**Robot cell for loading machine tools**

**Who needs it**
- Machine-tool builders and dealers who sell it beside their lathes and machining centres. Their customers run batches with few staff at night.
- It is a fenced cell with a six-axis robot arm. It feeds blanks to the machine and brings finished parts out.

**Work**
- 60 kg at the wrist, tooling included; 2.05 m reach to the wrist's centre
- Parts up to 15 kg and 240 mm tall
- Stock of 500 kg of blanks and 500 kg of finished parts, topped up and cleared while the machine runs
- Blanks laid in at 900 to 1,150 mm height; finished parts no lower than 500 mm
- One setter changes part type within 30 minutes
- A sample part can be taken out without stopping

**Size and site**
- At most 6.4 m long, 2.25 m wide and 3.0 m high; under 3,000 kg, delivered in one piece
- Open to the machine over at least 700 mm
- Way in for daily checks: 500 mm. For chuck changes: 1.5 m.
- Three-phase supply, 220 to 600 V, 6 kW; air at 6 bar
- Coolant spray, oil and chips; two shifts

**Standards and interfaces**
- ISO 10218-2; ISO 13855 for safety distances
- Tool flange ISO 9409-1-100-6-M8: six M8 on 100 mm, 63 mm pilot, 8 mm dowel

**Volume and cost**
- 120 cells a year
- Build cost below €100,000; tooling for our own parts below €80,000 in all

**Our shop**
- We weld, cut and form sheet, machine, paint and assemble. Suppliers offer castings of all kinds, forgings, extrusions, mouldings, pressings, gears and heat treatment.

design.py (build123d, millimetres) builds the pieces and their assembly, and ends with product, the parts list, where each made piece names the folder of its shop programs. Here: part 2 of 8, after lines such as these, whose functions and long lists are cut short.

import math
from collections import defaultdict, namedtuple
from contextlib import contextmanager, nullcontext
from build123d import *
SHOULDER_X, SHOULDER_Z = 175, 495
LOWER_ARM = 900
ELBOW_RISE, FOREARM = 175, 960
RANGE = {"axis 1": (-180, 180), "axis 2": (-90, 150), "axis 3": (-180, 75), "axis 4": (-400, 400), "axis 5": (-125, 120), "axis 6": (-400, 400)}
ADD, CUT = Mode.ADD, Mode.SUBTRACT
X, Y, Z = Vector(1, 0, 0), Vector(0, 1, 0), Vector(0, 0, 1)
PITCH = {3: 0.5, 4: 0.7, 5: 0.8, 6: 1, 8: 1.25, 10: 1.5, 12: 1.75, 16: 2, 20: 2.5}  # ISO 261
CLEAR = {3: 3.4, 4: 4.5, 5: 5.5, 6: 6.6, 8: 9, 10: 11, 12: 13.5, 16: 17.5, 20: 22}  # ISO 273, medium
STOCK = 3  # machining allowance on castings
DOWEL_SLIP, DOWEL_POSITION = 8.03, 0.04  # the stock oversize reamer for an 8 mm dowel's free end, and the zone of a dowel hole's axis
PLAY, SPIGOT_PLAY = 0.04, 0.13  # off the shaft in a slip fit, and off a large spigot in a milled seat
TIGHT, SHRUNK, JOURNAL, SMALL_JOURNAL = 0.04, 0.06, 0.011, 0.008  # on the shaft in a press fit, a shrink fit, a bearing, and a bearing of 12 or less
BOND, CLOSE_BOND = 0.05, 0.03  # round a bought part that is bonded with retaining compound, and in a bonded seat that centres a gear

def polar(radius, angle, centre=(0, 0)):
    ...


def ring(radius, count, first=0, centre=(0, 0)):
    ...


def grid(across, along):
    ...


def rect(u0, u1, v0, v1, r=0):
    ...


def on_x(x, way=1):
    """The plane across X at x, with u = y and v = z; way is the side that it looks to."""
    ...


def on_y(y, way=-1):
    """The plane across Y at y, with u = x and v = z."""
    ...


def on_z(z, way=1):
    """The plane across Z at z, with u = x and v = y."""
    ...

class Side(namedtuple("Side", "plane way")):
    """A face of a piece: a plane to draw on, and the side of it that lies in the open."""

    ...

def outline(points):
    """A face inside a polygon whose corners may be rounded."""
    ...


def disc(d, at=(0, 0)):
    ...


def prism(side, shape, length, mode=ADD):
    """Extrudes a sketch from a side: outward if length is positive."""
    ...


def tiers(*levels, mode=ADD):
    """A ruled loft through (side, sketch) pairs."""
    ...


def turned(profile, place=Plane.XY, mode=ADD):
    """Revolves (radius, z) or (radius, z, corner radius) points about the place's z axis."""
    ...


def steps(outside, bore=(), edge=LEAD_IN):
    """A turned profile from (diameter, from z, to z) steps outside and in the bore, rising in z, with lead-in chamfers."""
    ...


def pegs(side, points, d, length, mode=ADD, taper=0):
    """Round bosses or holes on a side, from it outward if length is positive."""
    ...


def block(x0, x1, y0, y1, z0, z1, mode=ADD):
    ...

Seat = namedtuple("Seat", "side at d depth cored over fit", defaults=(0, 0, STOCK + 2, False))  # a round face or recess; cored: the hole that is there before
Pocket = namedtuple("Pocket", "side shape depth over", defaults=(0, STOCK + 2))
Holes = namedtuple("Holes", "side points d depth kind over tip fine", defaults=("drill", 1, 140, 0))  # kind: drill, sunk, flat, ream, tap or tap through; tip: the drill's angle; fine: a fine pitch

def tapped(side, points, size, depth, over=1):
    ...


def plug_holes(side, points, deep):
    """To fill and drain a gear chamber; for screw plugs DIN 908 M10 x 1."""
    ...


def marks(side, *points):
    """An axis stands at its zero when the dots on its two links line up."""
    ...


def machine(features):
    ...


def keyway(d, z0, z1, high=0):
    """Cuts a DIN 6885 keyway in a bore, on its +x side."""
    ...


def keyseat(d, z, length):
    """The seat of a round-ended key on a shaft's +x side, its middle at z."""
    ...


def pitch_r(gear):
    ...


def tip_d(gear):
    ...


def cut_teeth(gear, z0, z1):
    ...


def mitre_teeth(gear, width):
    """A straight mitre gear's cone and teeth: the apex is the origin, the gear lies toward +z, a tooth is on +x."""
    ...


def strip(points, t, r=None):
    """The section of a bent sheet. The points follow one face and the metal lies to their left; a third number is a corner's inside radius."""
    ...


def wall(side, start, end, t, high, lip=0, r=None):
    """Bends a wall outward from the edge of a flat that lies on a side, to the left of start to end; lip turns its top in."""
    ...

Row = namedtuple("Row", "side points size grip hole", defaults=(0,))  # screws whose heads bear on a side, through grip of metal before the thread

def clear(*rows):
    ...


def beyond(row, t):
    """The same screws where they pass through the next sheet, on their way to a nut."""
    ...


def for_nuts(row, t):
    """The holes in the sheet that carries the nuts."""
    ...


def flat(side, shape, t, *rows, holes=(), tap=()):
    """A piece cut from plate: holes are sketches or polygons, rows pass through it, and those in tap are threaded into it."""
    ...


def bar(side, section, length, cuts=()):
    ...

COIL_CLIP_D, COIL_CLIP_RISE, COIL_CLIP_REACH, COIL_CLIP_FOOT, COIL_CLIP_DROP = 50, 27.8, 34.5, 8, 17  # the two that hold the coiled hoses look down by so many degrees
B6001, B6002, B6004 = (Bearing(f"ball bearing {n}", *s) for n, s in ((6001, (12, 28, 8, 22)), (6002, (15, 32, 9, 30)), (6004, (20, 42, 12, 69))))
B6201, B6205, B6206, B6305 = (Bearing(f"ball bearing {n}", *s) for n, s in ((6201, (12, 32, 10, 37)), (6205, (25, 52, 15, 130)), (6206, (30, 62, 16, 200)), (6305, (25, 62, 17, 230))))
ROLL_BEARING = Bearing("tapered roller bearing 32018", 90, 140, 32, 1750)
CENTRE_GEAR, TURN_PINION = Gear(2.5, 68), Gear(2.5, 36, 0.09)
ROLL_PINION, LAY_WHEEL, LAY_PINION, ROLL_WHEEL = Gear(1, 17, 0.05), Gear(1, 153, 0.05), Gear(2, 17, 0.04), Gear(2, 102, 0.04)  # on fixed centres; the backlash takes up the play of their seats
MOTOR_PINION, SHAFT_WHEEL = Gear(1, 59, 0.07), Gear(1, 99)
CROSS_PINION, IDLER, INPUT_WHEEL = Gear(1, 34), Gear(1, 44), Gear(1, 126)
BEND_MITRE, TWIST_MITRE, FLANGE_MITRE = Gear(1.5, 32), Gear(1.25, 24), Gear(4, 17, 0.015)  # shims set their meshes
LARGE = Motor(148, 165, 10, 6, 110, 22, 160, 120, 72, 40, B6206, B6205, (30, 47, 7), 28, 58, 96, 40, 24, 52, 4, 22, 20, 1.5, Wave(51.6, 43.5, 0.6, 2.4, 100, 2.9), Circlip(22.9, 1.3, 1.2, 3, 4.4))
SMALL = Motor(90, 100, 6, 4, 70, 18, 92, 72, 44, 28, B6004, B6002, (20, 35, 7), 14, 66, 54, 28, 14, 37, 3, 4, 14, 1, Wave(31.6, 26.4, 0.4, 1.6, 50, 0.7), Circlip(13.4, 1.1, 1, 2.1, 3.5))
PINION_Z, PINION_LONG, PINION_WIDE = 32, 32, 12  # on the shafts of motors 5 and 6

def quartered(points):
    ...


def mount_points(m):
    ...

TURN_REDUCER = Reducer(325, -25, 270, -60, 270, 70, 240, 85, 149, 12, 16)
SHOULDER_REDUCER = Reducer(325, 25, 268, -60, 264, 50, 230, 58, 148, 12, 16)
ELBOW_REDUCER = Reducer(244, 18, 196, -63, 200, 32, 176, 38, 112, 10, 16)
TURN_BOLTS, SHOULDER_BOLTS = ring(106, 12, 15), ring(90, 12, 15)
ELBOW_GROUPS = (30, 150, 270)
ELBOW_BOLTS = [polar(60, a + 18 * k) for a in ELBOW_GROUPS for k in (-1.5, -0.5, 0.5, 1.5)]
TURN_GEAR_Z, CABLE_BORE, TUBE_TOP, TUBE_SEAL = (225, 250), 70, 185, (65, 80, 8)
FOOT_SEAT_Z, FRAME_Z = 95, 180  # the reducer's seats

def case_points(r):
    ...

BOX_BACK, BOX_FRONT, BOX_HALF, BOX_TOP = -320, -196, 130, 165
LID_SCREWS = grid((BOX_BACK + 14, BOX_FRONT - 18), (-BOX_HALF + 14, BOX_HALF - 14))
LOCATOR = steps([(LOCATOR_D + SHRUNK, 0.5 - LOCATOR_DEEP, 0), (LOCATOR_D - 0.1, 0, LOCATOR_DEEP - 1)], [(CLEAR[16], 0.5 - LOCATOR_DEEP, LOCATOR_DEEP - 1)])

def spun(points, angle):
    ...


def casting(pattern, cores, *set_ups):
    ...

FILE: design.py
BOARD_SIZE, BOARD_DROP = (80, 180), 15
BOARD_AT = ((BOX_BACK + BOX_FRONT) / 2 + 1, 0)
BOARD_HOLES = grid((-34, 34), (-84, 0, 84))
LINE_PLUG, AXIS_PLUG_X = (10, 81), 25
RELEASE_BUTTONS = [(BOARD_AT[0] - 20, 25 * k - 62.5) for k in range(6)]


def make_foot_lid():
    with BuildPart() as part:
        prism(on_z(BOX_TOP), rect(BOX_BACK + 6, BOX_FRONT - 1, -BOX_HALF + 2, BOX_HALF - 2, 12), 3)
        pegs(on_z(BOX_TOP), LID_SCREWS, CLEAR[5], 3, CUT)
        pegs(on_z(BOX_TOP), [(BOARD_AT[0] + u, v) for u, v in BOARD_HOLES], CLEAR[3], 3, CUT)
        pegs(on_z(BOX_TOP), RELEASE_BUTTONS, 12, 3, CUT)
    return part.part


def make_button_boot():
    """Seals the lid; its plunger ends 0.3 above the board's 13 mm switch, and a finger flexes it down."""
    return lathe_part([(0, -1.7), (2, -1.7), (2, 4.2), (4, 4.2), (4, -1.5), (6, -1.5), (6.6, -0.5), (6.6, 0), (6, 0), (6, 3), (8, 3), (8, 4), (7, 5), (0, 5)])


def make_measurement_board():
    """Resolver interface, turn counter and brake release"""
    with BuildPart() as part:
        prism(on_z(0), rect(-BOARD_SIZE[0] / 2, BOARD_SIZE[0] / 2, -BOARD_SIZE[1] / 2, BOARD_SIZE[1] / 2), 1.6)
        pegs(on_z(0), BOARD_HOLES, 3.2, 1.6, CUT)
    return part.part


def make_standoff():
    return bar(on_z(0), Face(outline(ring(3.17, 6)).outer_wire(), [disc(3).outer_wire()]), BOARD_DROP)


# ---------------------------------------------------------------- turning frame
TURN_MOTOR_X, TURN_MOTOR_Z = -pitch_r(CENTRE_GEAR) - pitch_r(TURN_PINION), TURN_GEAR_Z[0] + LARGE.reach
SHOULDER_AT, SHOULDER_FACE, SHOULDER_BACK, ADAPTER_THICK = (SHOULDER_X, SHOULDER_Z), -20, 62, 18
SHOULDER_SCREWS = [(SHOULDER_X + u, SHOULDER_Z + v) for u, v in case_points(SHOULDER_REDUCER)]
ADAPTER_SCREWS = ring(122, 8, 22.5)
STOP_PIN_AT, STOP_PIN_Z, STOP_PIN_D = (200, 0), (172, 272), 36
STOP_FACE, STOP_PIVOT, STOP_SWING, PIVOT_PIN_X = 240, 256, 27, (159, 259)  # the pin swings until it meets its slot's end, so axis 1 stops just past each end of a full turn
SLOT_HALF = (STOP_PIVOT - STOP_FACE) * math.tan(math.radians(STOP_SWING)) + STOP_PIN_D / 2 / math.cos(math.radians(STOP_SWING))
OVERRUN, BUFFER_LONG, DRAFT = 2, 18, 0.03  # axes 2 and 3 meet their buffers so many degrees past their range
ARM_LUG, ARM_LUG_R, ARM_LUG_Y, SHOULDER_BUFFER_Y, FRAME_LUG_Y = 22, 177, -62, -73, -85
SHOULDER_STOPS = [(Pos(SHOULDER_X, 0, SHOULDER_Z) * Rot(0, end + way * OVERRUN, 0), way) for way, end in zip((-1, 1), RANGE["axis 2"])]
BUFFER_HOLES = [tapped(Side(Plane(place * Plane((way * (ARM_LUG + BUFFER_LONG), SHOULDER_BUFFER_Y, ARM_LUG_R), Z, (-way, -DRAFT, 0)).location), 1), [(0, 0)], 8, 14) for place, way in SHOULDER_STOPS]
FRAME_CLAMPS = Holes(on_z(264), grid((-100, 100), (-118, 118)), CLEAR[6], 89)  # for the milling fixture
GUIDE_POINTS = [(-65, -130), (35, -130)]
FRAME_ROWS = [(FRAME_Z - 5, -163, 163, 163, 163), (222, -166, 166, 166, 166), (236, -162, 170, 150, 152), (256, -152, 205, 116, 128), (282, -135, 255, 90, 104), (325, -48, 290, 50, 72), (350, -44, 292, 44, 62), (385, 70, 295, 20, 58)]  # z, back, front, right, left
FRAME_BELOW = [Seat(on_z(FRAME_Z - 2, -1), (0, 0), 332, cored=170), Seat(on_z(FRAME_Z - 2, -1), (0, 0), TURN_REDUCER.output, 2, 170, fit=True), tapped(on_z(FRAME_Z, -1), TURN_BOLTS, 12, 24),
               Seat(on_z(270, -1), (0, 0), 92, cored=CABLE_BORE, over=18), Seat(on_z(270, -1), (0, 0), *TUBE_SEAL[1:], CABLE_BORE, fit=True), Pocket(on_z(STOP_FACE, -1), rect(176, 226, -38, 38, 10), over=12),
               Pocket(on_z(STOP_FACE, -1), rect(STOP_PIN_AT[0] - STOP_PIN_D / 2 - 0.2, STOP_PIN_AT[0] + STOP_PIN_D / 2 + 0.2, -SLOT_HALF, SLOT_HALF, 8.5), STOP_PIN_Z[1] + 10 - STOP_FACE)]
FRAME_PLUGS = grid((-63,), (-78, 78))
TURN_MOTOR_SCREWS = [(TURN_MOTOR_X + u, v) for u, v in mount_points(LARGE)]
FRAME_ABOVE = [Pocket(on_z(TURN_MOTOR_Z), rect(TURN_MOTOR_X - 90, TURN_MOTOR_X + 77, -90, 90, 12), over=45), Seat(on_z(TURN_MOTOR_Z), (TURN_MOTOR_X, 0), LARGE.pilot, 8, 100, fit=True), tapped(on_z(TURN_MOTOR_Z), TURN_MOTOR_SCREWS, 10, 16),
               Pocket(on_z(228), rect(-90, 60, -175, -116, 8), over=36), Pocket(on_z(228), rect(-118, 118, 127, 175, 8), over=36)]
FRAME_HOLES = [tapped(on_z(228), GUIDE_POINTS, 8, 15), *BUFFER_HOLES, *plug_holes(on_z(TURN_MOTOR_Z), FRAME_PLUGS, 48), Holes(on_x(PIVOT_PIN_X[1]), [(0, STOP_PIVOT)], 12, PIVOT_PIN_X[1] - PIVOT_PIN_X[0], tip=118),
               marks(on_y(164, 1), (0, 190)), marks(on_x(SHOULDER_X + 184.5), (-12, SHOULDER_Z))]
FRAME_RIGHT = [Seat(on_y(SHOULDER_FACE), SHOULDER_AT, 330, cored=250), Seat(on_y(SHOULDER_FACE), SHOULDER_AT, SHOULDER_REDUCER.pilot, 64, 262, fit=True),
               Seat(on_y(SHOULDER_FACE + 64), SHOULDER_AT, 240, cored=205), tapped(on_y(SHOULDER_FACE), SHOULDER_SCREWS, 12, 24)]
FRAME_LEFT = [Seat(on_y(SHOULDER_BACK, 1), SHOULDER_AT, 310, cored=205, over=8), Seat(on_y(SHOULDER_BACK, 1), SHOULDER_AT, 218, 19, 205, fit=True), tapped(on_y(SHOULDER_BACK, 1), [(SHOULDER_X + u, SHOULDER_Z + v) for u, v in ADAPTER_SCREWS], 8, 11)]


def oval(back, front, right, left):
    """A full oval whose widest line is y = 0."""
    mid, half, edges = (back + front) / 2, (front - back) / 2, []
    for high in (left, -right):
        full = 0.552 + 0.25 * (1 - abs(high) / half)
        quarters = [[(mid + way * half, 0), (mid + way * (half - 0.02 * abs(high)), full * high), (mid + way * full * half, high), (mid, high)] for way in (1, -1)]
        edges += [Edge.make_bezier(*points) for points in quarters]
    return Face(Wire(edges))


def shoulder_plane():
    return on_y(0, 1).at(*SHOULDER_AT)


def frame_lugs():
    """The seats of axis 2's buffers."""
    def section(y, way):
        face, by = ARM_LUG + BUFFER_LONG + (SHOULDER_BUFFER_Y - y) * DRAFT, -y * DRAFT
        return on_y(y).plane * outline([(way * u, v) for u, v in ((face, 163 + by), (face, 193 - by), (66 - by / 2, 185 - by), (99 - by, 160 - by / 2), (88 - by, 145 + by))])
    return [place * Solid.make_loft([section(y, way).outer_wire() for y in (0, FRAME_LUG_Y)], ruled=True) for place, way in SHOULDER_STOPS]


def frame_pattern():
    with BuildPart() as part:
        tiers(*((on_z(z), oval(back, front, right, left)) for z, back, front, right, left in FRAME_ROWS))
        turned([(0, 290), (56, 290), (46, 350, 5), (0, 350)])  # round the cable bore
        turned([(0, SHOULDER_FACE - STOCK), (184, SHOULDER_FACE - STOCK), (185, 0), (184, 14, 5), (158, 24, 8), (152, SHOULDER_BACK + STOCK, 4), (0, SHOULDER_BACK + STOCK)], shoulder_plane())
        boss = lambda shrink: [(-40, -84, 0), (-40, 84, 0), (TURN_MOTOR_X - 80 + shrink, 80, 30), (TURN_MOTOR_X - 83 + shrink, 0), (TURN_MOTOR_X - 80 + shrink, -80, 30)]
        tiers((on_z(185), boss(76)), (on_z(205), boss(14)), (on_z(240), boss(0)), (on_z(TURN_MOTOR_Z + STOCK), boss(0)))  # motor 1's seat
        chin = lambda shrink: [(120, 236 + shrink), (232 - shrink, 236 + shrink, 8), (300 - shrink, 320, 8), (300 - shrink, 370 - shrink), (120, 370 - shrink)]
        tiers((on_y(-58), chin(5)), (on_y(0), chin(0)), (on_y(56), chin(5)))  # carries the stop pin
        pegs(on_x(220), [(0, STOP_PIVOT)], 28, PIVOT_PIN_X[1] - 220)
        add(frame_lugs())
    return part.part


def frame_cores():
    with BuildPart() as chamber:
        turned([(0, FRAME_Z - 45), (165, FRAME_Z - 45), (167, FRAME_Z - 5), (93, FRAME_Z - 5), (93, 214, 3), (108, 217, 6), (108, 240, 10), (90, 256, 10), (70, 264), (CABLE_BORE / 2, 268, 5), (CABLE_BORE / 2, 350), (CABLE_BORE / 2 - 2, 385), (0, 385)])
        pegs(on_z(TURN_GEAR_Z[0] - 7), [(TURN_MOTOR_X, 0)], LARGE.pilot - 2 * STOCK, 90)
        prism(on_z(TURN_MOTOR_Z + STOCK), rect(TURN_MOTOR_X - 86, TURN_MOTOR_X + 74, -87, 87, 12), 42)
        tiers((on_z(232), rect(58, 140, -70, 70, 25)), (on_z(266), rect(58, 148, -56, 62, 25)), (on_z(296), rect(62, 178, -40, 50, 25)))  # lightens the neck
        tiers((on_z(292), rect(66, 245, -14, 46, 20)), (on_z(328), rect(70, 268, -10, 42, 20)))
    with BuildPart() as bore:
        big, small = SHOULDER_REDUCER.pilot / 2 - STOCK, 106
        turned([(0, -95), (182, -95), (184, SHOULDER_FACE - STOCK), (big, SHOULDER_FACE - STOCK), (big, 41), (small, 41), (small, SHOULDER_BACK + STOCK), (small - 2, 100), (0, 100)], shoulder_plane())
        add(frame_lugs(), mode=CUT)
    return [chamber.part, bore.part]


def make_frame():
    return casting(frame_pattern(), frame_cores(), [FRAME_CLAMPS], FRAME_BELOW, FRAME_ABOVE, FRAME_RIGHT, FRAME_LEFT, FRAME_HOLES)


ADAPTER_RIM, ADAPTER_PLUGS = 16, [(-92, 0), (92, 0)]
ADAPTER = steps([(218 - SPIGOT_PLAY, -6, 0), (270, 0, ADAPTER_RIM), (224, ADAPTER_RIM, ADAPTER_THICK)], [(LARGE.pilot, -6, ADAPTER_THICK)])
ADAPTER_CUTS = [Holes(on_z(ADAPTER_RIM), ADAPTER_SCREWS, CLEAR[8], ADAPTER_RIM + 1), Holes(on_z(ADAPTER_THICK), mount_points(LARGE), 10, ADAPTER_THICK + 7, "tap through"),
                *plug_holes(on_z(ADAPTER_THICK), ADAPTER_PLUGS, ADAPTER_THICK + 7)]
STOP_PIN = steps([(STOP_PIN_D, *STOP_PIN_Z)], edge=1)
STOP_PIN_EYE = Holes(on_x(STOP_PIN_D / 2), [(0, STOP_PIVOT)], 12.5, STOP_PIN_D + 1)
STOP_PIN_SEAT = Seat(on_x(STOP_PIN_D / 2), (0, STOP_PIVOT), 20, 3, over=1)  # for a rubber washer that presses on the slot's wall, so that the pin stays where it was pushed
TURN_PINION_BLANK = steps([(tip_d(TURN_PINION), 0, 27), (46, 27, 45)], [(LARGE.out, 0, 45)], 0.4)


def lathe_part(profile, cuts=()):
    with BuildPart() as part:
        turned(profile)
        machine(cuts)
    return part.part


def gear_part(profile, gear, z0, z1, key=0, cuts=(), high=0):
    with BuildPart() as part:
        turned(profile)
        cut_teeth(gear, z0, z1)
        if key:
            keyway(key, min(z for _, z in profile), max(z for _, z in profile), high)
        machine(cuts)
    return part.part


def make_locating_sleeve():
    return lathe_part(LOCATOR)


def make_motor_adapter():
    return lathe_part(ADAPTER, ADAPTER_CUTS)


def make_stop_pin():
    return lathe_part(STOP_PIN, [STOP_PIN_SEAT, STOP_PIN_EYE])


def make_spring_pin():
    """ISO 8752."""
    length = PIVOT_PIN_X[1] - PIVOT_PIN_X[0]
    with BuildPart() as pin:
        turned(steps([(12 + SHRUNK, 0, length)], [(7.5, 0, length)]))
        block(0, 7, -0.75, 0.75, 0, length, CUT)
    return pin.part


def make_turn_pinion():
    return gear_part(TURN_PINION_BLANK, TURN_PINION, 0, 27, LARGE.out)


def make_buffer():
    with BuildPart() as part:
        turned([(0, -12), (4, -12), (4, 0), (10, 0), (10, 10), (8, BUFFER_LONG, 3), (0, BUFFER_LONG)])
    return part.part


GUIDE_LIFT = 70


def make_cable_guide():
    """The hoop that leads the tool bundle off the frame."""
    with BuildPart() as part:
        span = math.dist(*GUIDE_POINTS) / 2
        prism(on_y(-10, 1), strip([(-span - 10, 0), (-span + 16, 0), (-span + 16, GUIDE_LIFT, 34), (span - 16, GUIDE_LIFT, 34), (span - 16, 0), (span + 10, 0)], 3), 20)
        pegs(on_z(0), [(-span, 0), (span, 0)], CLEAR[8], 3, CUT)
    return part.part


# ---------------------------------------------------------------- lower arm: z runs from axis 2 to axis 3, and it lies at the frame's right
SHOULDER_Y = SHOULDER_FACE - SHOULDER_REDUCER.face
ELBOW_FACE = -125
ELBOW_Y = ELBOW_FACE - ELBOW_REDUCER.face
ARM_ROWS = [(0, 84, 184, 127), (150, 92, 214, 130), (300, 112, 240, 124), (450, 134, 256, 117), (600, 152, 260, 110), (750, 165, 250, 103), (LOWER_ARM, 169, 226, 98)]  # z, inner, outer, half width
ARM_WALL, ARM_CHAMFER = 9, 30
ARM_BOSSES = [(110, 208), (180, 220), (495, 259), (700, 259)]  # z, face
CLAMP_BOSSES = ARM_BOSSES[::3]
ARM_BOSS_X = (-57, 57)
ARM_SHOULDER = [Seat(on_y(SHOULDER_Y + 4, 1), (0, 0), 264, cored=50), Seat(on_y(SHOULDER_Y + 4, 1), (0, 0), SHOULDER_REDUCER.output, 4, 50, fit=True), tapped(on_y(SHOULDER_Y, 1), SHOULDER_BOLTS, 16, 26)]
ARM_ELBOW = [Seat(on_y(ELBOW_Y + 4, 1), (0, LOWER_ARM), 210), Seat(on_y(ELBOW_Y + 4, 1), (0, LOWER_ARM), ELBOW_REDUCER.output, 4, fit=True)]
ELBOW_HEAD_Y, HUB_Y = ELBOW_Y - 25, -231
ELBOW_BOLTS_ON_ARM = [(u, LOWER_ARM + v) for u, v in ELBOW_BOLTS]
ARM_OUTSIDE = [*(Pocket(on_y(ELBOW_HEAD_Y), [(u, LOWER_ARM + v, r) for u, v, r in spun(rect(43, 70, -37, 37, 9), a)]) for a in ELBOW_GROUPS), Holes(on_y(ELBOW_HEAD_Y), ELBOW_BOLTS_ON_ARM, CLEAR[10], 26),
               tapped(on_y(HUB_Y), [(0, LOWER_ARM)], 16, 20)]
ARM_THREADS = [tapped(on_y(-face - 6), [(x, z) for x in ARM_BOSS_X], 8, 15) for z, face in ARM_BOSSES]
ARM_RECESSES = [*(Pocket(on_y(-178), spun(rect(70, 108, -24, 24, 9), a), over=12) for a in (-40, -140)), Pocket(on_y(HUB_Y + 14), rect(-12, 12, LOWER_ARM + 72, LOWER_ARM + 114, 9), over=16)]  # in the rims of both hubs
ARM_CLAMPS = [Holes(f.side, f.points, 8 - PITCH[8], 135) for f in ARM_THREADS[1:]]  # through both walls, for the milling fixture
ARM_HARNESS = [(-102, 260), (-135, 490)]  # y, z of the holes in its inner face
HARNESS_FOOT = Row(on_y(-113, 1), [(0, 412), (0, 440)], 8, 5)
HARNESS_Z, HARNESS_HALF, HARNESS_SLANT, HARNESS_REACH = (400, 466), 25, 20, 290  # a guide leads the motors' harness across, beyond the elbow's sweep
HARNESS_ROOT = HARNESS_FOOT.side.point().Y + HARNESS_FOOT.grip
HARNESS_SCREWS = [(u, HARNESS_ROOT + v) for u, v in spun([(13, 60), (13, HARNESS_REACH - 20)], HARNESS_SLANT)]
ARM_PAD = Pocket(beyond(HARNESS_FOOT, 0).side, rect(-HARNESS_HALF - 12, HARNESS_HALF + 12, HARNESS_Z[0] - 12, HARNESS_Z[1] + 4, 12))
ELBOW_BUFFER_AT = (-150, 0)
ELBOW_STOPS = [Side(Plane((x, 0, 758), Y, X.rotate(Axis.Y, -lean)), way) for x, lean, way in ((-94, 15, -1), (68, 13, 1))]  # the seats of axis 3's buffers
ARM_HOLES = [*(tapped(side, [ELBOW_BUFFER_AT], 8, 14) for side in ELBOW_STOPS), tapped(ARM_PAD.side, HARNESS_FOOT.points, 8, 13), marks(on_x(130), (-100, 0)), marks(on_x(-102, -1), (-185, LOWER_ARM))]


def arm_section(inner, outer, half, chamfer):
    """Eight-sided, its wide faces crowned for draft."""
    crown, bevel = 0.025 * half, min(0.8 * chamfer, 0.36 * (outer - inner))
    side = [(half - chamfer, -outer + crown, 10), (half, -outer + bevel, 6), (half, -inner - 0.6 * bevel, 6), (half - 0.6 * chamfer, -inner - crown, 10)]
    return [(0, -outer), *side, (0, -inner), *((-x, y, r) for x, y, r in side[::-1])]


def lower_arm_pattern():
    with BuildPart() as part:
        loft([Plane.XY.offset(z) * outline(arm_section(inner, outer, half, ARM_CHAMFER)) for z, inner, outer, half in ARM_ROWS])
        turned([(0, 71), (122, 71), (130, 84, 4), (130, 160, 8), (102, 181, 12), (0, 195)], on_y(0).at())
        turned([(0, 156), (98, 156), (102, 166, 3), (102, 212, 6), (88, -HUB_Y, 6), (0, -HUB_Y)], on_y(0).at(0, LOWER_ARM))
        for z, face in ARM_BOSSES:
            pegs(on_y(-face + 7), [(x, z) for x in ARM_BOSS_X], 31, 13, taper=8)
        lug = lambda by: rect(-104, ARM_LUG_Y - by, ARM_LUG_R - 16 + by, ARM_LUG_R + 12 - by, 3)
        tiers((on_x(-ARM_LUG), lug(1)), (on_x(0), lug(0)), (on_x(ARM_LUG), lug(1)))  # meets axis 2's buffers
        seat = lambda z, by: rect(-182, ELBOW_BUFFER_AT[0] + 10 + by / 2, z - 12 - by, z + 12 + by, 3)
        tiers((ELBOW_STOPS[0], seat(0, 0)), (on_x(0), seat(ELBOW_STOPS[0].point().Z, 3)), (ELBOW_STOPS[1], seat(0, 0)))
        pad = lambda by: [(-133, HARNESS_Z[0] - by), (ARM_PAD.side.point().Y + STOCK - 1 + by, HARNESS_Z[0] - by, 2), (ARM_PAD.side.point().Y + STOCK - 1 + by, 454 + by, 2), (-141, 454 + by)]
        tiers((on_x(-HARNESS_HALF), pad(0)), (on_x(0), pad(1)), (on_x(HARNESS_HALF), pad(0)))  # carries the harness guide
    return part.part


def lower_arm_cores():
    with BuildPart() as room:
        hub = on_y(ELBOW_HEAD_Y - STOCK)
        pegs(hub, [(0, LOWER_ARM)], 166, 60)  # a horseshoe round the hub, for the bolts' heads
        pegs(hub, [(0, LOWER_ARM)], 76, 60, CUT)
        prism(hub, [(0, LOWER_ARM + 20), (-140, LOWER_ARM - 55), (0, LOWER_ARM - 120), (140, LOWER_ARM - 55)], 60, CUT)
        pegs(on_y(HUB_Y), [(0, LOWER_ARM)], 166, 50)
        loft([Plane.XY.offset(z) * outline(arm_section(inner + ARM_WALL, outer - ARM_WALL, half - ARM_WALL, ARM_CHAMFER - 4)) for z, inner, outer, half in [(112, 90, 207, 129), *ARM_ROWS[2:-1], (795, 166, 244, 101)]])
        turned([(0, 35), (124, 35), (124, 71), (30, 71), (30, 116), (112, 116, 6), (118, 154, 8), (95, 172, 8), (0, 172)], on_y(0).at())
        prism(on_y(-120), rect(-70, 70, 60, 130, 15), 54)
        prism(on_y(-160), rect(-62, 62, -22, 22, 21), 70)
        prism(hub, rect(-46, 46, LOWER_ARM - 118, LOWER_ARM - 39, 14), 90)
        prism(on_x(100), rect(-200, -140, 304, 336, 15), 55)
        for y, z in ARM_HARNESS:
            pegs(on_y(y - 26, 1), [(0, z)], 44, 65)
    return [room.part, bar(on_y(-156, 1), disc(200, (0, LOWER_ARM)), 35)]  # the second keeps the elbow's face flat


def boss_blocks():
    """The room of the outside cores that shape the round bosses."""
    return [bar(on_y(-face + 8), rect(-76, 76, z - 20, z + 20), 36) for z, face in ARM_BOSSES]


def make_lower_arm():
    return casting(lower_arm_pattern(), lower_arm_cores(), ARM_CLAMPS, ARM_SHOULDER, ARM_ELBOW, [ARM_PAD], ARM_OUTSIDE, ARM_RECESSES, ARM_THREADS, ARM_HOLES)


def make_harness_bush():
    """Squeezed into a cored hole; its middle is z = 0."""
    return lathe_part(steps([(44.6, -11, 11)], [(36, -11, 11)], 1.5))


def make_harness_guide():
    (low, top), half, t = HARNESS_Z, HARNESS_HALF, HARNESS_FOOT.grip
    x, y = polar(HARNESS_REACH, 90 + HARNESS_SLANT, (0, HARNESS_ROOT))
    with BuildPart() as part:
        prism(on_z(top, -1), [(-half, HARNESS_ROOT), (half, HARNESS_ROOT), (half, HARNESS_ROOT + 15), (x + half, y, 8), (x - half, y, 8), (-half, HARNESS_ROOT + 15)], t)
        wall(on_z(top, -1), (-half, HARNESS_ROOT), (half, HARNESS_ROOT), t, top - low)
        pegs(on_z(top), HARNESS_SCREWS, 6, -t, CUT)
        clear(HARNESS_FOOT)
    return part.part


CLAMP_LIFT = 32


def make_bundle_clamp():
    with BuildPart() as part:
        span = ARM_BOSS_X[1]
        prism(on_y(-9, 1), strip([(-span - 11, 0), (-span + 16, 0), (-span + 16, CLAMP_LIFT), (span - 16, CLAMP_LIFT), (span - 16, 0), (span + 11, 0)], 3), 18)
        pegs(on_z(0), [(x, 0) for x in ARM_BOSS_X], CLEAR[8], 3, CUT)
    return part.part


# ---------------------------------------------------------------- elbow housing and bell: the origin is on axis 3, x runs along the forearm
ELBOW_BACK, ELBOW_FRONT, ELBOW_HALF, ELBOW_TOP, ELBOW_FLOOR, ELBOW_CHIN, ELBOW_WALL = -100, 215, 135, 340, 80, -44, 8
ROLL_AT = (0, ELBOW_RISE)
LAY_AT = (0, ELBOW_RISE - pitch_r(ROLL_WHEEL) - pitch_r(LAY_PINION))
ROLL_MOTOR_AT = (0, LAY_AT[1] + pitch_r(LAY_WHEEL) + pitch_r(ROLL_PINION))
MOTOR_ANGLES = {"axis 5": 53, "axis 6": 127}
WRIST_MOTOR_AT = {name: polar(pitch_r(MOTOR_PINION) + pitch_r(SHAFT_WHEEL), a, ROLL_AT) for name, a in MOTOR_ANGLES.items()}
PLATE_X, PLATE_THICK = 113, 12
PILLARS, PILLAR_SPIGOT = grid((-92, 92), (90,)) + grid((-20, 20), (293,)), 14
BULKHEAD_X, GASKET_THICK = (96, 107.5), 8  # the motor plate seals against it, and closes the gear chamber
BULKHEAD_WINDOW = [(s * y, z, 5) for s in (1, -1) for y, z in ((101, 80), (101, 276), (65, 302))[::s]]
BELL_THICK, BELL_END, BELL_R = 26, 333, 97
BELL_DOWELS, BELL_PLUGS = grid((-125, 125), (178,)), [(-55, 300), (0, -14)]
BELL_SCREWS = [(s * y, z) for s in (-1, 1) for y, z in ((38, 329), (100, 308), (124, 235), (124, 120), (91, 10), (36, -34))]
REAR_SCREWS = [(s * y, z) for s in (-1, 1) for y, z in ((60, 311), (104, 210), (60, 106))]
SIDE_BOSSES, ELBOW_HARNESS = [(-28, 290), (100, 290), (-28, 210)], (50, 150)
TOP_PAD = (-58, 30, 55, 86, 352)  # from and to in x and in y, and its top
ELBOW_RIGHT = [Seat(on_y(ELBOW_FACE), (0, 0), 254, cored=185, over=15), Seat(on_y(ELBOW_FACE), (0, 0), ELBOW_REDUCER.pilot, 66, 185, fit=True), tapped(on_y(ELBOW_FACE), case_points(ELBOW_REDUCER), 10, 20),
               *(Seat(on_y(-ELBOW_HALF - 4), p, 28) for p in SIDE_BOSSES), tapped(on_y(-ELBOW_HALF - 4), SIDE_BOSSES, 8, 10)]
ELBOW_AHEAD = [Pocket(on_x(ELBOW_FRONT), rect(-145, 145, -55, 350, 12)), tapped(on_x(ELBOW_FRONT), BELL_SCREWS, 8, 18), Holes(on_x(ELBOW_FRONT), BELL_DOWELS, 8, 9, "ream")]
ELBOW_BEHIND = [Pocket(on_x(ELBOW_BACK, -1), rect(-125, 125, 88, 330, 12)), tapped(on_x(ELBOW_BACK, -1), REAR_SCREWS, 5, 10)]
ELBOW_MARK = marks(on_x(-125.3, -1), (-112, 0))


def elbow_section(half, low, high, chamfer, chin=None):
    """Its top and bottom are crowned for draft; chin is the half width at the bottom."""
    crown = 0.025 * half
    foot = [(chin, low + crown, 25), (half, ELBOW_FLOOR + 5, 30)] if chin else [(half, low + crown, 12)]
    side = [*foot, (half, high - 0.9 * chamfer, 20), (half - 1.2 * chamfer, high - crown, 30)]
    return [(0, low), *side, (0, high), *((-y, z, r) for y, z, r in side[::-1])]


def front_section(shrink=0):
    return elbow_section(ELBOW_HALF - shrink, ELBOW_CHIN + shrink, ELBOW_TOP - shrink, 48 - 0.5 * shrink, 78 - 0.6 * shrink)

def elbow_pattern():
    with BuildPart() as part:
        tiers((on_x(ELBOW_BACK - STOCK), elbow_section(116, 94, 322, 34)), (on_x(-62), elbow_section(ELBOW_HALF - 1, ELBOW_FLOOR, ELBOW_TOP - 4, 40)), (on_x(150), elbow_section(ELBOW_HALF - 1, ELBOW_FLOOR, ELBOW_TOP - 1, 48)))
        tiers((on_x(90), front_section(8)), (on_x(112), front_section()), (on_x(ELBOW_FRONT + STOCK), front_section()))
        prism(on_z(ELBOW_CHIN), [(80, 0), (90, 0), (93, 140), (80, 140)], ELBOW_FLOOR - ELBOW_CHIN, CUT)  # draft behind the chin
        turned([(0, -10), (127, -10, 4), (128, 0), (125, -ELBOW_FACE + STOCK), (0, -ELBOW_FACE + STOCK)], on_y(0).at())
        side_panel = lambda by: rect(-50 + by, 122 - by, 100 + by, 306 - by, 14)
        tiers((on_y(-ELBOW_HALF + 24), side_panel(-4)), (on_y(-ELBOW_HALF - 1.5), side_panel(0)))
        pegs(on_y(-ELBOW_HALF + 12), SIDE_BOSSES, 27, 18, taper=8)
        x0, x1, y0, y1, top = TOP_PAD
        tiers(*((on_y(y), [(x0 + by, 326), (x1 - by, 326), (x1 - 14 - by, top - by, 4), (x0 + 8 + by, top - by, 4)]) for y, by in ((y0, 0), (y1, 2))))
        lug = lambda k: [(112 + k, 150 - k, 6), (160 - k, 150 - k, 6), (172 - k, 50 + k, 8), (136 + k, 50 + k, 8)]
        tiers((on_y(-ELBOW_HALF + 20), lug(0)), (on_y(-ELBOW_HALF - 20), lug(4)))  # meets axis 3's buffers
        tiers((on_y(-ELBOW_HALF - 6), [(128, 136, 4), (148, 136, 4), (157, 64, 4), (146, 64, 4)]), (on_y(-ELBOW_HALF - 21), [(126, 138, 5), (150, 138, 5), (159, 62, 5), (144, 62, 5)]), mode=CUT)
    return part.part


def elbow_cores():
    with BuildPart() as room:
        wall = ELBOW_WALL + 1
        tiers((on_x(-84), elbow_section(112, 96, 316, 32)), (on_x(-58), elbow_section(ELBOW_HALF - wall, ELBOW_FLOOR + ELBOW_WALL, ELBOW_TOP - 4 - wall, 36)), (on_x(150), elbow_section(ELBOW_HALF - wall, ELBOW_FLOOR + ELBOW_WALL, ELBOW_TOP - 1 - wall, 44)))
        tiers((on_x(100), front_section(15)), (on_x(114), front_section(10)), (on_x(170), front_section(10)), (on_x(186), front_section(19)), (on_x(ELBOW_FRONT + 20), front_section(20)))
        prism(on_x(ELBOW_BACK - 20), rect(-95, 95, 116, 300, 30), 50)  # motors 5 and 6 come out this way
        prism(on_x(ELBOW_BACK - STOCK), elbow_section(116, 94, 322, 34), -40)  # the prints shape both flanges
        prism(on_x(ELBOW_FRONT + STOCK), front_section(), 45)
        prism(on_x(BULKHEAD_X[0]), Face(outline(rect(-150, 150, 60, 350)).outer_wire(), [outline(BULKHEAD_WINDOW).outer_wire()]), BULKHEAD_X[1] - BULKHEAD_X[0], CUT)
        pegs(on_y(-56), [(0, 0)], 216, 90, CUT)
        pegs(on_y(-96), [(0, 0)], 250, 50, CUT)
        pegs(on_y(-ELBOW_HALF + 16), SIDE_BOSSES, 24, 12, CUT)
        pegs(on_y(ELBOW_HALF - 20, 1), [ELBOW_HARNESS], 44, 55)
    with BuildPart() as bore:
        pegs(on_y(ELBOW_FACE - 40, 1), [(0, 0)], ELBOW_REDUCER.pilot - 2 * STOCK, 103)
        prism(on_y(-62, 1), [(-86, ELBOW_FLOOR - 2, 12), (-102, 0, 60), (-80, -84, 30), (0, -108, 80), (80, -84, 30), (90, 0, 60), (86, ELBOW_FLOOR - 2, 12)], 105)
    return [room.part, bore.part]


def pad_block():
    """The room of the outside core that shapes the top pad's inner side."""
    x0, x1, y0, _, top = TOP_PAD
    with BuildPart() as part:
        tiers(*((on_y(y), rect(x0 - by, x1 + by, ELBOW_TOP - 8, top + by)) for y, by in ((0, 14), (y0, 12))))
    return part.part


def make_elbow_housing():
    return casting(elbow_pattern(), elbow_cores(), ELBOW_RIGHT, ELBOW_AHEAD, ELBOW_BEHIND, [ELBOW_MARK])


def make_elbow_lid():
    with BuildPart() as part:
        prism(on_x(ELBOW_BACK, -1), elbow_section(114, 96, 320, 33), 4)
        pegs(on_x(ELBOW_BACK, -1), REAR_SCREWS, CLEAR[5], 4, CUT)
    return part.part


ROLL_BEARING_X = (222, 288)
BELL_HEAD_X = ELBOW_FRONT + 12
BELL_FACE = ELBOW_FRONT + BELL_THICK
TRAY_FOOT, HANGER_FOOT = Row(on_x(BELL_FACE + 4), [(-8, 320), (68, 300)], 6, 4), Row(on_x(BELL_FACE + 3), [(-62, 45), (-62, 21)], 6, 3)
BELL_BEHIND = [Pocket(on_x(ELBOW_FRONT, -1), rect(-145, 145, -55, 350, 12)), Seat(on_x(ELBOW_FRONT, -1), ROLL_AT, ROLL_BEARING.outside, ROLL_BEARING_X[0] + ROLL_BEARING.width - ELBOW_FRONT, 120, fit=True),
               Seat(on_x(ELBOW_FRONT, -1), LAY_AT, B6004.outside, B6004.width, fit=True), Seat(on_x(ELBOW_FRONT + B6004.width, -1), LAY_AT, 34, 3),
               *(Seat(on_x(ELBOW_FRONT, -1), p, PILLAR_SPIGOT, 3, fit=True) for p in PILLARS), tapped(on_x(ELBOW_FRONT + 3, -1), PILLARS, 8, 17, 4), Holes(on_x(ELBOW_FRONT, -1), BELL_DOWELS, DOWEL_SLIP, 10, "ream")]
BELL_AHEAD = [Seat(on_x(BELL_END), ROLL_AT, 204, cored=120), Seat(on_x(BELL_END), ROLL_AT, ROLL_BEARING.outside, BELL_END - ROLL_BEARING_X[1], 120, fit=True),
              *(Seat(on_x(BELL_HEAD_X), p, 26, over=45) for p in BELL_SCREWS), *(Seat(on_x(BELL_FACE - 1), p, 24, over=24) for p in BELL_PLUGS)]
BELL_HOLES = [Holes(on_x(BELL_HEAD_X), BELL_SCREWS, CLEAR[8], 13), tapped(on_x(BELL_FACE), TRAY_FOOT.points + HANGER_FOOT.points, 6, 15), *plug_holes(on_x(BELL_FACE - 1), BELL_PLUGS, BELL_THICK),
              marks(on_z(ELBOW_RISE + BELL_R + 0.9), (BELL_END - 5, 0))]


def roll_plane(x=0):
    return on_x(x).at(*ROLL_AT)


def bell_pattern():
    with BuildPart() as part:
        tiers((on_x(ELBOW_FRONT - STOCK), front_section()), (on_x(ELBOW_FRONT + 16), front_section(1)), (on_x(BELL_FACE), front_section(5)))
        turned([(0, ELBOW_FRONT), (126, ELBOW_FRONT), (125, 250, 20), (BELL_R + 3, 312, 40), (BELL_R, BELL_END + STOCK), (0, BELL_END + STOCK)], roll_plane())
    return part.part


def bell_cores():
    with BuildPart() as part:
        r, low, high = ROLL_BEARING.outside / 2 - STOCK, ROLL_BEARING_X[0] + ROLL_BEARING.width - STOCK, ROLL_BEARING_X[1] + STOCK
        turned([(0, ELBOW_FRONT - 35), (r - 2, ELBOW_FRONT - 35), (r, ELBOW_FRONT - STOCK), (r, low), (r - 4, low), (r - 4, high), (r, high), (r, BELL_END + STOCK), (r - 2, BELL_END + 35), (0, BELL_END + 35)], roll_plane())
    return [part.part]


def make_bell():
    return casting(bell_pattern(), bell_cores(), BELL_BEHIND, BELL_AHEAD, BELL_HOLES)


TRAY_X, TRAY_Y, TRAY_TOP, TRAY_KNEE, TRAY_DROP = (300, 740), (-30, 100), 390, 585, 24
TRAY_SCREWS = Row(on_z(TRAY_TOP), grid((335, 405), (0, 70)), 5, 2)
VALVE_SCREWS = Row(on_y(TRAY_Y[1], 1), [(440, 290), (540, 290)], 5, 2)
TRAY_TIES = Row(on_y(TRAY_Y[0]), [(312, 328), (671, 328)], 5, 2)
MOUTH_SCREW = Row(on_y(TRAY_Y[1] - 2 - COIL_CLIP_FOOT), [(709, 252)], 6, COIL_CLIP_FOOT)  # of the coil's clip
TRAY_HOLES = [(x + 22 * i, z + 22 * j) for x, z in ((565, 240), (640, 240)) for i in range(3) for j in range(3)]
BUNDLE_SOCKET_D = 36
HANGER_Y, HANGER_OUTLINE, HANGER_HOLE = -85, [(BELL_FACE + 6, 10), (290, 0, 8), (345, 104, 8), (310, 104, 8), (BELL_FACE + 6, 55)], (284, 44)


def make_cable_tray():
    """Covers the valves and the slack of the gripper's hoses."""
    (back, tip), (near, far), low = TRAY_X, TRAY_Y, TRAY_TOP - (TRAY_X[1] - TRAY_KNEE) * math.tan(math.radians(TRAY_DROP))
    with BuildPart() as part:
        prism(on_y(near + 4, 1), strip([(tip, low), (TRAY_KNEE, TRAY_TOP), (back, TRAY_TOP)], 2), far - near - 8)
        for start, end, y, bottom in (((back, near + 4), (TRAY_KNEE - 4, near + 4), near, low - 3), ((TRAY_KNEE - 4, far - 4), (back, far - 4), far - 2, 220)):
            wall(on_z(TRAY_TOP, -1), start, end, 2, 12)
            prism(on_y(y, 1), [(back, TRAY_TOP - 8), (back, max(bottom, 290)), *[(400, bottom)] * (bottom < 290), (tip - 30 * (bottom < 290), bottom), (tip, low - 1), (TRAY_KNEE + 14, TRAY_TOP - 8)], 2)
        pegs(on_y(far, 1), TRAY_HOLES, 7, -2, CUT)
        clear(VALVE_SCREWS, TRAY_SCREWS, TRAY_TIES, for_nuts(MOUTH_SCREW, 2))
    return part.part


def make_tray_arm():
    with BuildPart() as part:
        prism(on_y(-20, 1), strip([(420, TRAY_TOP - 2), (BELL_FACE, TRAY_TOP - 2), (BELL_FACE, 288)], 4), 102)
        prism(on_x(BELL_FACE), [(-21, 287), (58, 287), (40, 306), (-21, 306)], 4, CUT)
        clear(TRAY_FOOT, for_nuts(TRAY_SCREWS, 4))
    return part.part


def make_hanger():
    """Holds the end of the tool bundle under the bell."""
    with BuildPart() as part:
        prism(on_y(HANGER_Y, 1), HANGER_OUTLINE, 3)
        wall(on_y(HANGER_Y, 1), (BELL_FACE + 6, 55), (BELL_FACE + 6, 10), 3, 35)
        pegs(on_y(HANGER_Y, 1), [HANGER_HOLE], BUNDLE_SOCKET_D + 0.5, 3, CUT)
        clear(HANGER_FOOT)
    return part.part


# The wrist's drive pack
MOTOR_PLACES = [ROLL_MOTOR_AT, *WRIST_MOTOR_AT.values()]
PLATE_RIM = [(111, 88, 12), (111, 282, 12), (68, 312, 12)]
PLATE_OUTLINE, GASKET_OUTLINE = ([(s * y, z, r) for s in (1, -1) for y, z, r in [*low, *PLATE_RIM][::s]] for low in ([(45, 26, 20), (98, 58, 12)], [(102, 68, 5)]))
PLATE_FACE = on_x(PLATE_X + PLATE_THICK)
PLATE_CUTS = [*(Seat(PLATE_FACE, p, SMALL.pilot, PLATE_THICK + 0.5, fit=True) for p in MOTOR_PLACES), *(Seat(PLATE_FACE, p, PILLAR_SPIGOT, 3, fit=True) for p in PILLARS),
              Seat(PLATE_FACE, LAY_AT, B6002.outside, B6002.width, fit=True), Seat(PLATE_FACE.moved(-B6002.width), LAY_AT, 24, 1),
              Holes(PLATE_FACE, PILLARS, CLEAR[8], PLATE_THICK + 1), Holes(PLATE_FACE, [(y + u, z + v) for y, z in MOTOR_PLACES for u, v in mount_points(SMALL)], 6, PLATE_THICK + 1, "tap through")]
PILLAR_X = (PLATE_X + PLATE_THICK - 2.5, ELBOW_FRONT + 2.5)
PILLAR_BORE = 10
PILLAR = steps([(PILLAR_SPIGOT - PLAY, PILLAR_X[0], PLATE_X + PLATE_THICK), (20, PLATE_X + PLATE_THICK, ELBOW_FRONT), (PILLAR_SPIGOT - PLAY, ELBOW_FRONT, PILLAR_X[1])], edge=0.3)
LAY_WHEEL_X, ROLL_WHEEL_X = (129, 141), (185, 207)
OUTER_WHEEL_X, INNER_WHEEL_X = ((x, x + PINION_WIDE) for x in (PLATE_X + PINION_Z + PINION_LONG - PINION_WIDE, PLATE_X + PINION_Z))
REAR_BEARING_X = ROLL_WHEEL_X[1] + 1  # the outer shaft's rear bearing floats in the spindle
OUTER_WHEEL_BORE, INNER_WHEEL_BORE = (25, OUTER_WHEEL_X[0], REAR_BEARING_X), (12 + BOND, INNER_WHEEL_X[0], OUTER_WHEEL_X[0] - 1)
OUTER_WHEEL_BLANK = steps([(tip_d(SHAFT_WHEEL), *OUTER_WHEEL_X), (36, OUTER_WHEEL_X[1], OUTER_WHEEL_BORE[2])], [OUTER_WHEEL_BORE], 0.3)
INNER_WHEEL_BLANK = steps([(tip_d(SHAFT_WHEEL), *INNER_WHEEL_X), (22, INNER_WHEEL_X[1], INNER_WHEEL_BORE[2])], [INNER_WHEEL_BORE], 0.3)
MOTOR_PINION_BLANK = steps([(tip_d(MOTOR_PINION), 0, PINION_WIDE), (24, PINION_WIDE, PINION_LONG)], [(SMALL.out, 0, PINION_LONG)], 0.3)
LAY_JOURNALS = [(B6002.bore + JOURNAL, PLATE_X + 3, PLATE_X + PLATE_THICK), (20 + TIGHT, PLATE_X + PLATE_THICK, LAY_WHEEL_X[1]),
                (B6004.bore - CLOSE_BOND, ELBOW_FRONT, ELBOW_FRONT + B6004.width)]  # the front one is bonded, since its bearing already sits in a blind seat
LAY_SHAFT = steps([*LAY_JOURNALS[:2], (26, LAY_WHEEL_X[1], ROLL_WHEEL_X[0] - 1), (tip_d(LAY_PINION), ROLL_WHEEL_X[0] - 1, ROLL_WHEEL_X[1] + 1),
                   (25, ROLL_WHEEL_X[1] + 1, ELBOW_FRONT), LAY_JOURNALS[2]], edge=0.3)
LAY_KEY = (20, 134, 12)
LAY_WHEEL_BLANK = steps([(tip_d(LAY_WHEEL), *LAY_WHEEL_X)], [(20, *LAY_WHEEL_X)], 0.3)
WHEEL_SCREWS, SPINDLE_SCREWS = ring(34, 8, 22.5), ring(62, 12, 15)
ROLL_SHIM_X = ROLL_BEARING_X[0] - 1  # the shim is chosen to preload both bearings
ROLL_PILOT, SPINDLE_JOURNAL = (ROLL_BEARING.bore + 0.06, ROLL_WHEEL_X[1], ROLL_SHIM_X), (ROLL_BEARING.bore + 2 * JOURNAL, ROLL_WHEEL_X[1], ROLL_BEARING_X[1] + ROLL_BEARING.width)
ROLL_WHEEL_BLANK = steps([(tip_d(ROLL_WHEEL), *ROLL_WHEEL_X), (104, ROLL_WHEEL_X[1], ROLL_SHIM_X)], [(86, ROLL_WHEEL_X[0], 195), (40, 195, ROLL_WHEEL_X[1]), ROLL_PILOT], 0.4)
ROLL_WHEEL_CUTS = [Holes(on_z(195, -1), WHEEL_SCREWS, CLEAR[8], 13)]
SPINDLE_END, SPINDLE_D = 358, 148
SHAFT_SEAL, SEAL_LAND, SEAL_SHOULDER = (28, 40, 7), 14, 34  # one behind each bearing of the outer shaft keeps the grease out of the forearm
REAR_SEAL_X = REAR_BEARING_X + B6205.width + 2 + SHAFT_SEAL[2]
SPINDLE = steps([SPINDLE_JOURNAL, (100, ROLL_BEARING_X[1] + ROLL_BEARING.width, 336), (SPINDLE_D - SPIGOT_PLAY, 336, SPINDLE_END)],
                [(B6205.outside, ROLL_WHEEL_X[1], ROLL_WHEEL_X[1] + B6205.width + 2), (SHAFT_SEAL[1], ROLL_WHEEL_X[1] + B6205.width + 2, REAR_SEAL_X), (SEAL_SHOULDER, REAR_SEAL_X, 245), (68, 245, SPINDLE_END)])
SPINDLE_CUTS = [tapped(on_z(ROLL_WHEEL_X[1], -1), WHEEL_SCREWS, 8, 16), Holes(on_z(336, -1), SPINDLE_SCREWS, CLEAR[8], 23), Holes(on_z(336, -1), SPINDLE_SCREWS, 14, 9, "flat")]


def make_motor_plate():
    with BuildPart() as part:
        prism(on_x(PLATE_X), PLATE_OUTLINE, PLATE_THICK)
        machine(PLATE_CUTS)
    return part.part


def make_plate_gasket():
    return flat(on_x(PLATE_X, -1), GASKET_OUTLINE, GASKET_THICK, holes=[BULKHEAD_WINDOW])


def make_pillar():
    return lathe_part(PILLAR, [Holes(on_z(PILLAR_X[1]), [(0, 0)], PILLAR_BORE, PILLAR_X[1] - PILLAR_X[0] + 1)])


def make_lay_shaft():
    return gear_part(LAY_SHAFT, LAY_PINION, ROLL_WHEEL_X[0] - 1, ROLL_WHEEL_X[1] + 1, cuts=[keyseat(*LAY_KEY)])


def make_lay_wheel():
    return gear_part(LAY_WHEEL_BLANK, LAY_WHEEL, *LAY_WHEEL_X, 20)


def make_roll_wheel():
    return gear_part(ROLL_WHEEL_BLANK, ROLL_WHEEL, *ROLL_WHEEL_X, cuts=ROLL_WHEEL_CUTS)


def make_spindle():
    return lathe_part(SPINDLE, SPINDLE_CUTS)


def make_motor_pinion():
    """Its hub lies ahead of the teeth on motor 6, and behind them on motor 5."""
    return gear_part(MOTOR_PINION_BLANK, MOTOR_PINION, 0, PINION_WIDE, SMALL.out)


def make_outer_wheel():
    return gear_part(OUTER_WHEEL_BLANK, SHAFT_WHEEL, *OUTER_WHEEL_X, 25, high=LOW_KEY)


def make_inner_wheel():
    return gear_part(INNER_WHEEL_BLANK, SHAFT_WHEEL, *INNER_WHEEL_X, 12)


# ---------------------------------------------------------------- forearm: z of its pieces runs along axis 4 from axis 3's station
WRIST_JOINT, WRIST_HALF = 735, 80
WRIST_SCREWS = quartered([(63, 49), (49, 63)])
FOREARM_ROWS = [(392, 66, 68), (440, 60, 64), (560, 55, 60), (680, 52, 57), (712, 56, 60)]  # z, half width, half height
FOREARM_BEHIND = [Seat(on_z(336, -1), (0, 0), 200), Seat(on_z(336, -1), (0, 0), SPINDLE_D, SPINDLE_END - 336, 90, fit=True), tapped(on_z(SPINDLE_END, -1), SPINDLE_SCREWS, 8, 15)]
FOREARM_AHEAD = [Seat(on_z(WRIST_JOINT), (0, 0), 200), Seat(on_z(WRIST_JOINT), (0, 0), 90, 6, 78, fit=True), tapped(on_z(WRIST_JOINT), WRIST_SCREWS, 8, 19)]
FOREARM_MARK = marks(on_y(BELL_R - 2, 1), (0, 342))


def octagon(half, r=12):
    """Its flats are crowned for draft."""
    return quartered([(half + 1, 0, 0), (half, 0.6 * half, r), (0.6 * half, half, r)])


def tube_section(wide, high):
    """Round above and below, with a flat at each side."""
    half = [(0, -high - 0.7, 0), (0.45 * wide, -high, 0.72 * high), (wide, -0.5 * high, 0.3 * high), (wide, 0.5 * high, 0.3 * high), (0.45 * wide, high, 0.72 * high)]
    return [*half, *((-u, -v, r) for u, v, r in half)]


def forearm_pattern():
    with BuildPart() as part:
        turned([(0, 333), (BELL_R - 2, 333), (BELL_R - 2, 362, 14), (74, 392, 20), (58, 412), (0, 412)])
        loft([Plane.XY.offset(z) * outline(tube_section(wide, high)) for z, wide, high in FOREARM_ROWS])
        tiers((on_z(694), octagon(50)), (on_z(708), octagon(WRIST_HALF - 1)), (on_z(WRIST_JOINT + STOCK), octagon(WRIST_HALF)))
    return part.part


def forearm_cores():
    with BuildPart() as part:
        turned([(0, 295), (BELL_R, 295), (BELL_R, 333), (SPINDLE_D / 2 - STOCK, 333), (SPINDLE_D / 2 - STOCK, SPINDLE_END - STOCK), (46, SPINDLE_END - STOCK), (50, 400, 20), (44, 690, 20), (40, 712), (40, WRIST_JOINT + STOCK), (BELL_R, WRIST_JOINT + STOCK), (BELL_R, WRIST_JOINT + 40), (0, WRIST_JOINT + 40)])
    return [part.part]


def make_forearm():
    return casting(forearm_pattern(), forearm_cores(), FOREARM_BEHIND, FOREARM_AHEAD, [FOREARM_MARK])


CROSS_X = -(pitch_r(CROSS_PINION) + 2 * pitch_r(IDLER) + pitch_r(INPUT_WHEEL))
IDLER_X = -(pitch_r(IDLER) + pitch_r(INPUT_WHEEL))
MITRE_APEX = FOREARM + CROSS_X
MITRE_BACK, ROOT_SHIM = 48, 3  # from the apex to the back of the bend mitre's hub; the shim behind it sets its mesh
OUTER_SHAFT = (OUTER_WHEEL_X[0], MITRE_APEX - 30)
INNER_SHAFT = (INNER_WHEEL_X[0], MITRE_APEX - 13)
OUTER_JOURNALS = [(25 + JOURNAL, OUTER_SHAFT[0], REAR_BEARING_X + B6205.width), (25 + JOURNAL, MITRE_APEX - MITRE_BACK - ROOT_SHIM - B6305.width, OUTER_SHAFT[1])]
OUTER_KEYS, INNER_KEYS = [(25, 175, 14), (25, MITRE_APEX - 39, 14)], [(12, 153, 12), (12, MITRE_APEX - 22, 12)]
TUBE_BORE, BUSH_D, BUSH_LONG, LOW_KEY = 15, 16, 14, 5
BUSH_SEATS = [Holes(on_z(z, way), [(0, 0)], BUSH_D, BUSH_LONG, "ream") for z, way in zip(OUTER_SHAFT, (-1, 1))]
OUTER_SEATS = [keyseat(*key)._replace(depth=0.6 * LOW_KEY) for key in OUTER_KEYS]
SEAL_LANDS = [(SHAFT_SEAL[0], z, z + SEAL_LAND) for z in (OUTER_JOURNALS[0][2], OUTER_JOURNALS[1][1] - SEAL_LAND)]
OUTER_PROFILE = steps([OUTER_JOURNALS[0], SEAL_LANDS[0], (30, SEAL_LANDS[0][2], SEAL_LANDS[1][1]), SEAL_LANDS[1], OUTER_JOURNALS[1]], edge=0.4)
INNER_PROFILE = steps([(12, *INNER_SHAFT)])


def make_outer_shaft():
    """Drives axis 5"""
    with BuildPart() as part:
        turned(OUTER_PROFILE)
        pegs(on_z(OUTER_SHAFT[0]), [(0, 0)], TUBE_BORE, FOREARM, CUT)
        machine(OUTER_SEATS + BUSH_SEATS)
    return part.part


def make_inner_shaft():
    """Drives axis 6"""
    with BuildPart() as part:
        turned(INNER_PROFILE)
        machine([keyseat(*key) for key in INNER_KEYS])
    return part.part


def make_mitre(gear, width, bore, hub, end):
    with BuildPart() as part:
        mitre_teeth(gear, width)
        pegs(on_z(pitch_r(gear)), [(0, 0)], hub, end - pitch_r(gear))
        pegs(on_z(0), [(0, 0)], bore + BOND * (gear is not FLANGE_MITRE), end, CUT)
        keyway(bore, 0, end, LOW_KEY * (gear is BEND_MITRE and bore > TUBE_BORE))
        if gear is FLANGE_MITRE:  # the seat of its washer
            pegs(on_z(0), [(0, 0)], 32, MITRE_FACE, CUT)
    return part.part


# ---------------------------------------------------------------- wrist: the origin is its centre, axis 5 runs along y
WRIST_BACK, CHEEK_R, CHEEK_IN, CHEEK_OUT = WRIST_JOINT - FOREARM, 100, 44, 88
CHEEK_SEAT, GEAR_FLOOR, GEAR_Y = 55, 72, (74, 86)
RIM_NOTCH = [(99, 20), (76, 48)]  # x and z of both ends of the wedges in each cheek's inner rim
TILT_R, TILT_HALF, NOSE_X = 92, 42, 80
COVER_R, COVER_THICK, COVER_TAIL = 94, 8, (-150, 28)
COVER_SCREWS, TAIL_SCREWS = ring(82, 8, 22.5), [(-141, -21), (-141, 21)]
CROSS_BEARING_Y = (40, 63)
WRIST_HEAD_X = WRIST_BACK + 18
CHAMBER_X = CROSS_X - MITRE_BACK
ROOT_BEARING_X, ROOT_SHOULDER_D, SPIGOT_END = CHAMBER_X - ROOT_SHIM, 55, WRIST_BACK - 4
WRIST_BEHIND = [Pocket(on_x(SPIGOT_END, -1), rect(-85, 85, -85, 85, 12)), Seat(on_x(SPIGOT_END, -1), (0, 0), B6305.outside, ROOT_BEARING_X - SPIGOT_END, 46, fit=True),
                Seat(on_x(ROOT_BEARING_X, -1), (0, 0), ROOT_SHOULDER_D, ROOT_SHIM + 1, 46), Holes(on_x(WRIST_BACK, -1), WRIST_SCREWS, CLEAR[8], 19)]
WRIST_MARK = marks(on_z(CHEEK_R), (0, -CHEEK_IN - 7))
RETAINER_LONG = ROOT_BEARING_X - B6305.width - SPIGOT_END
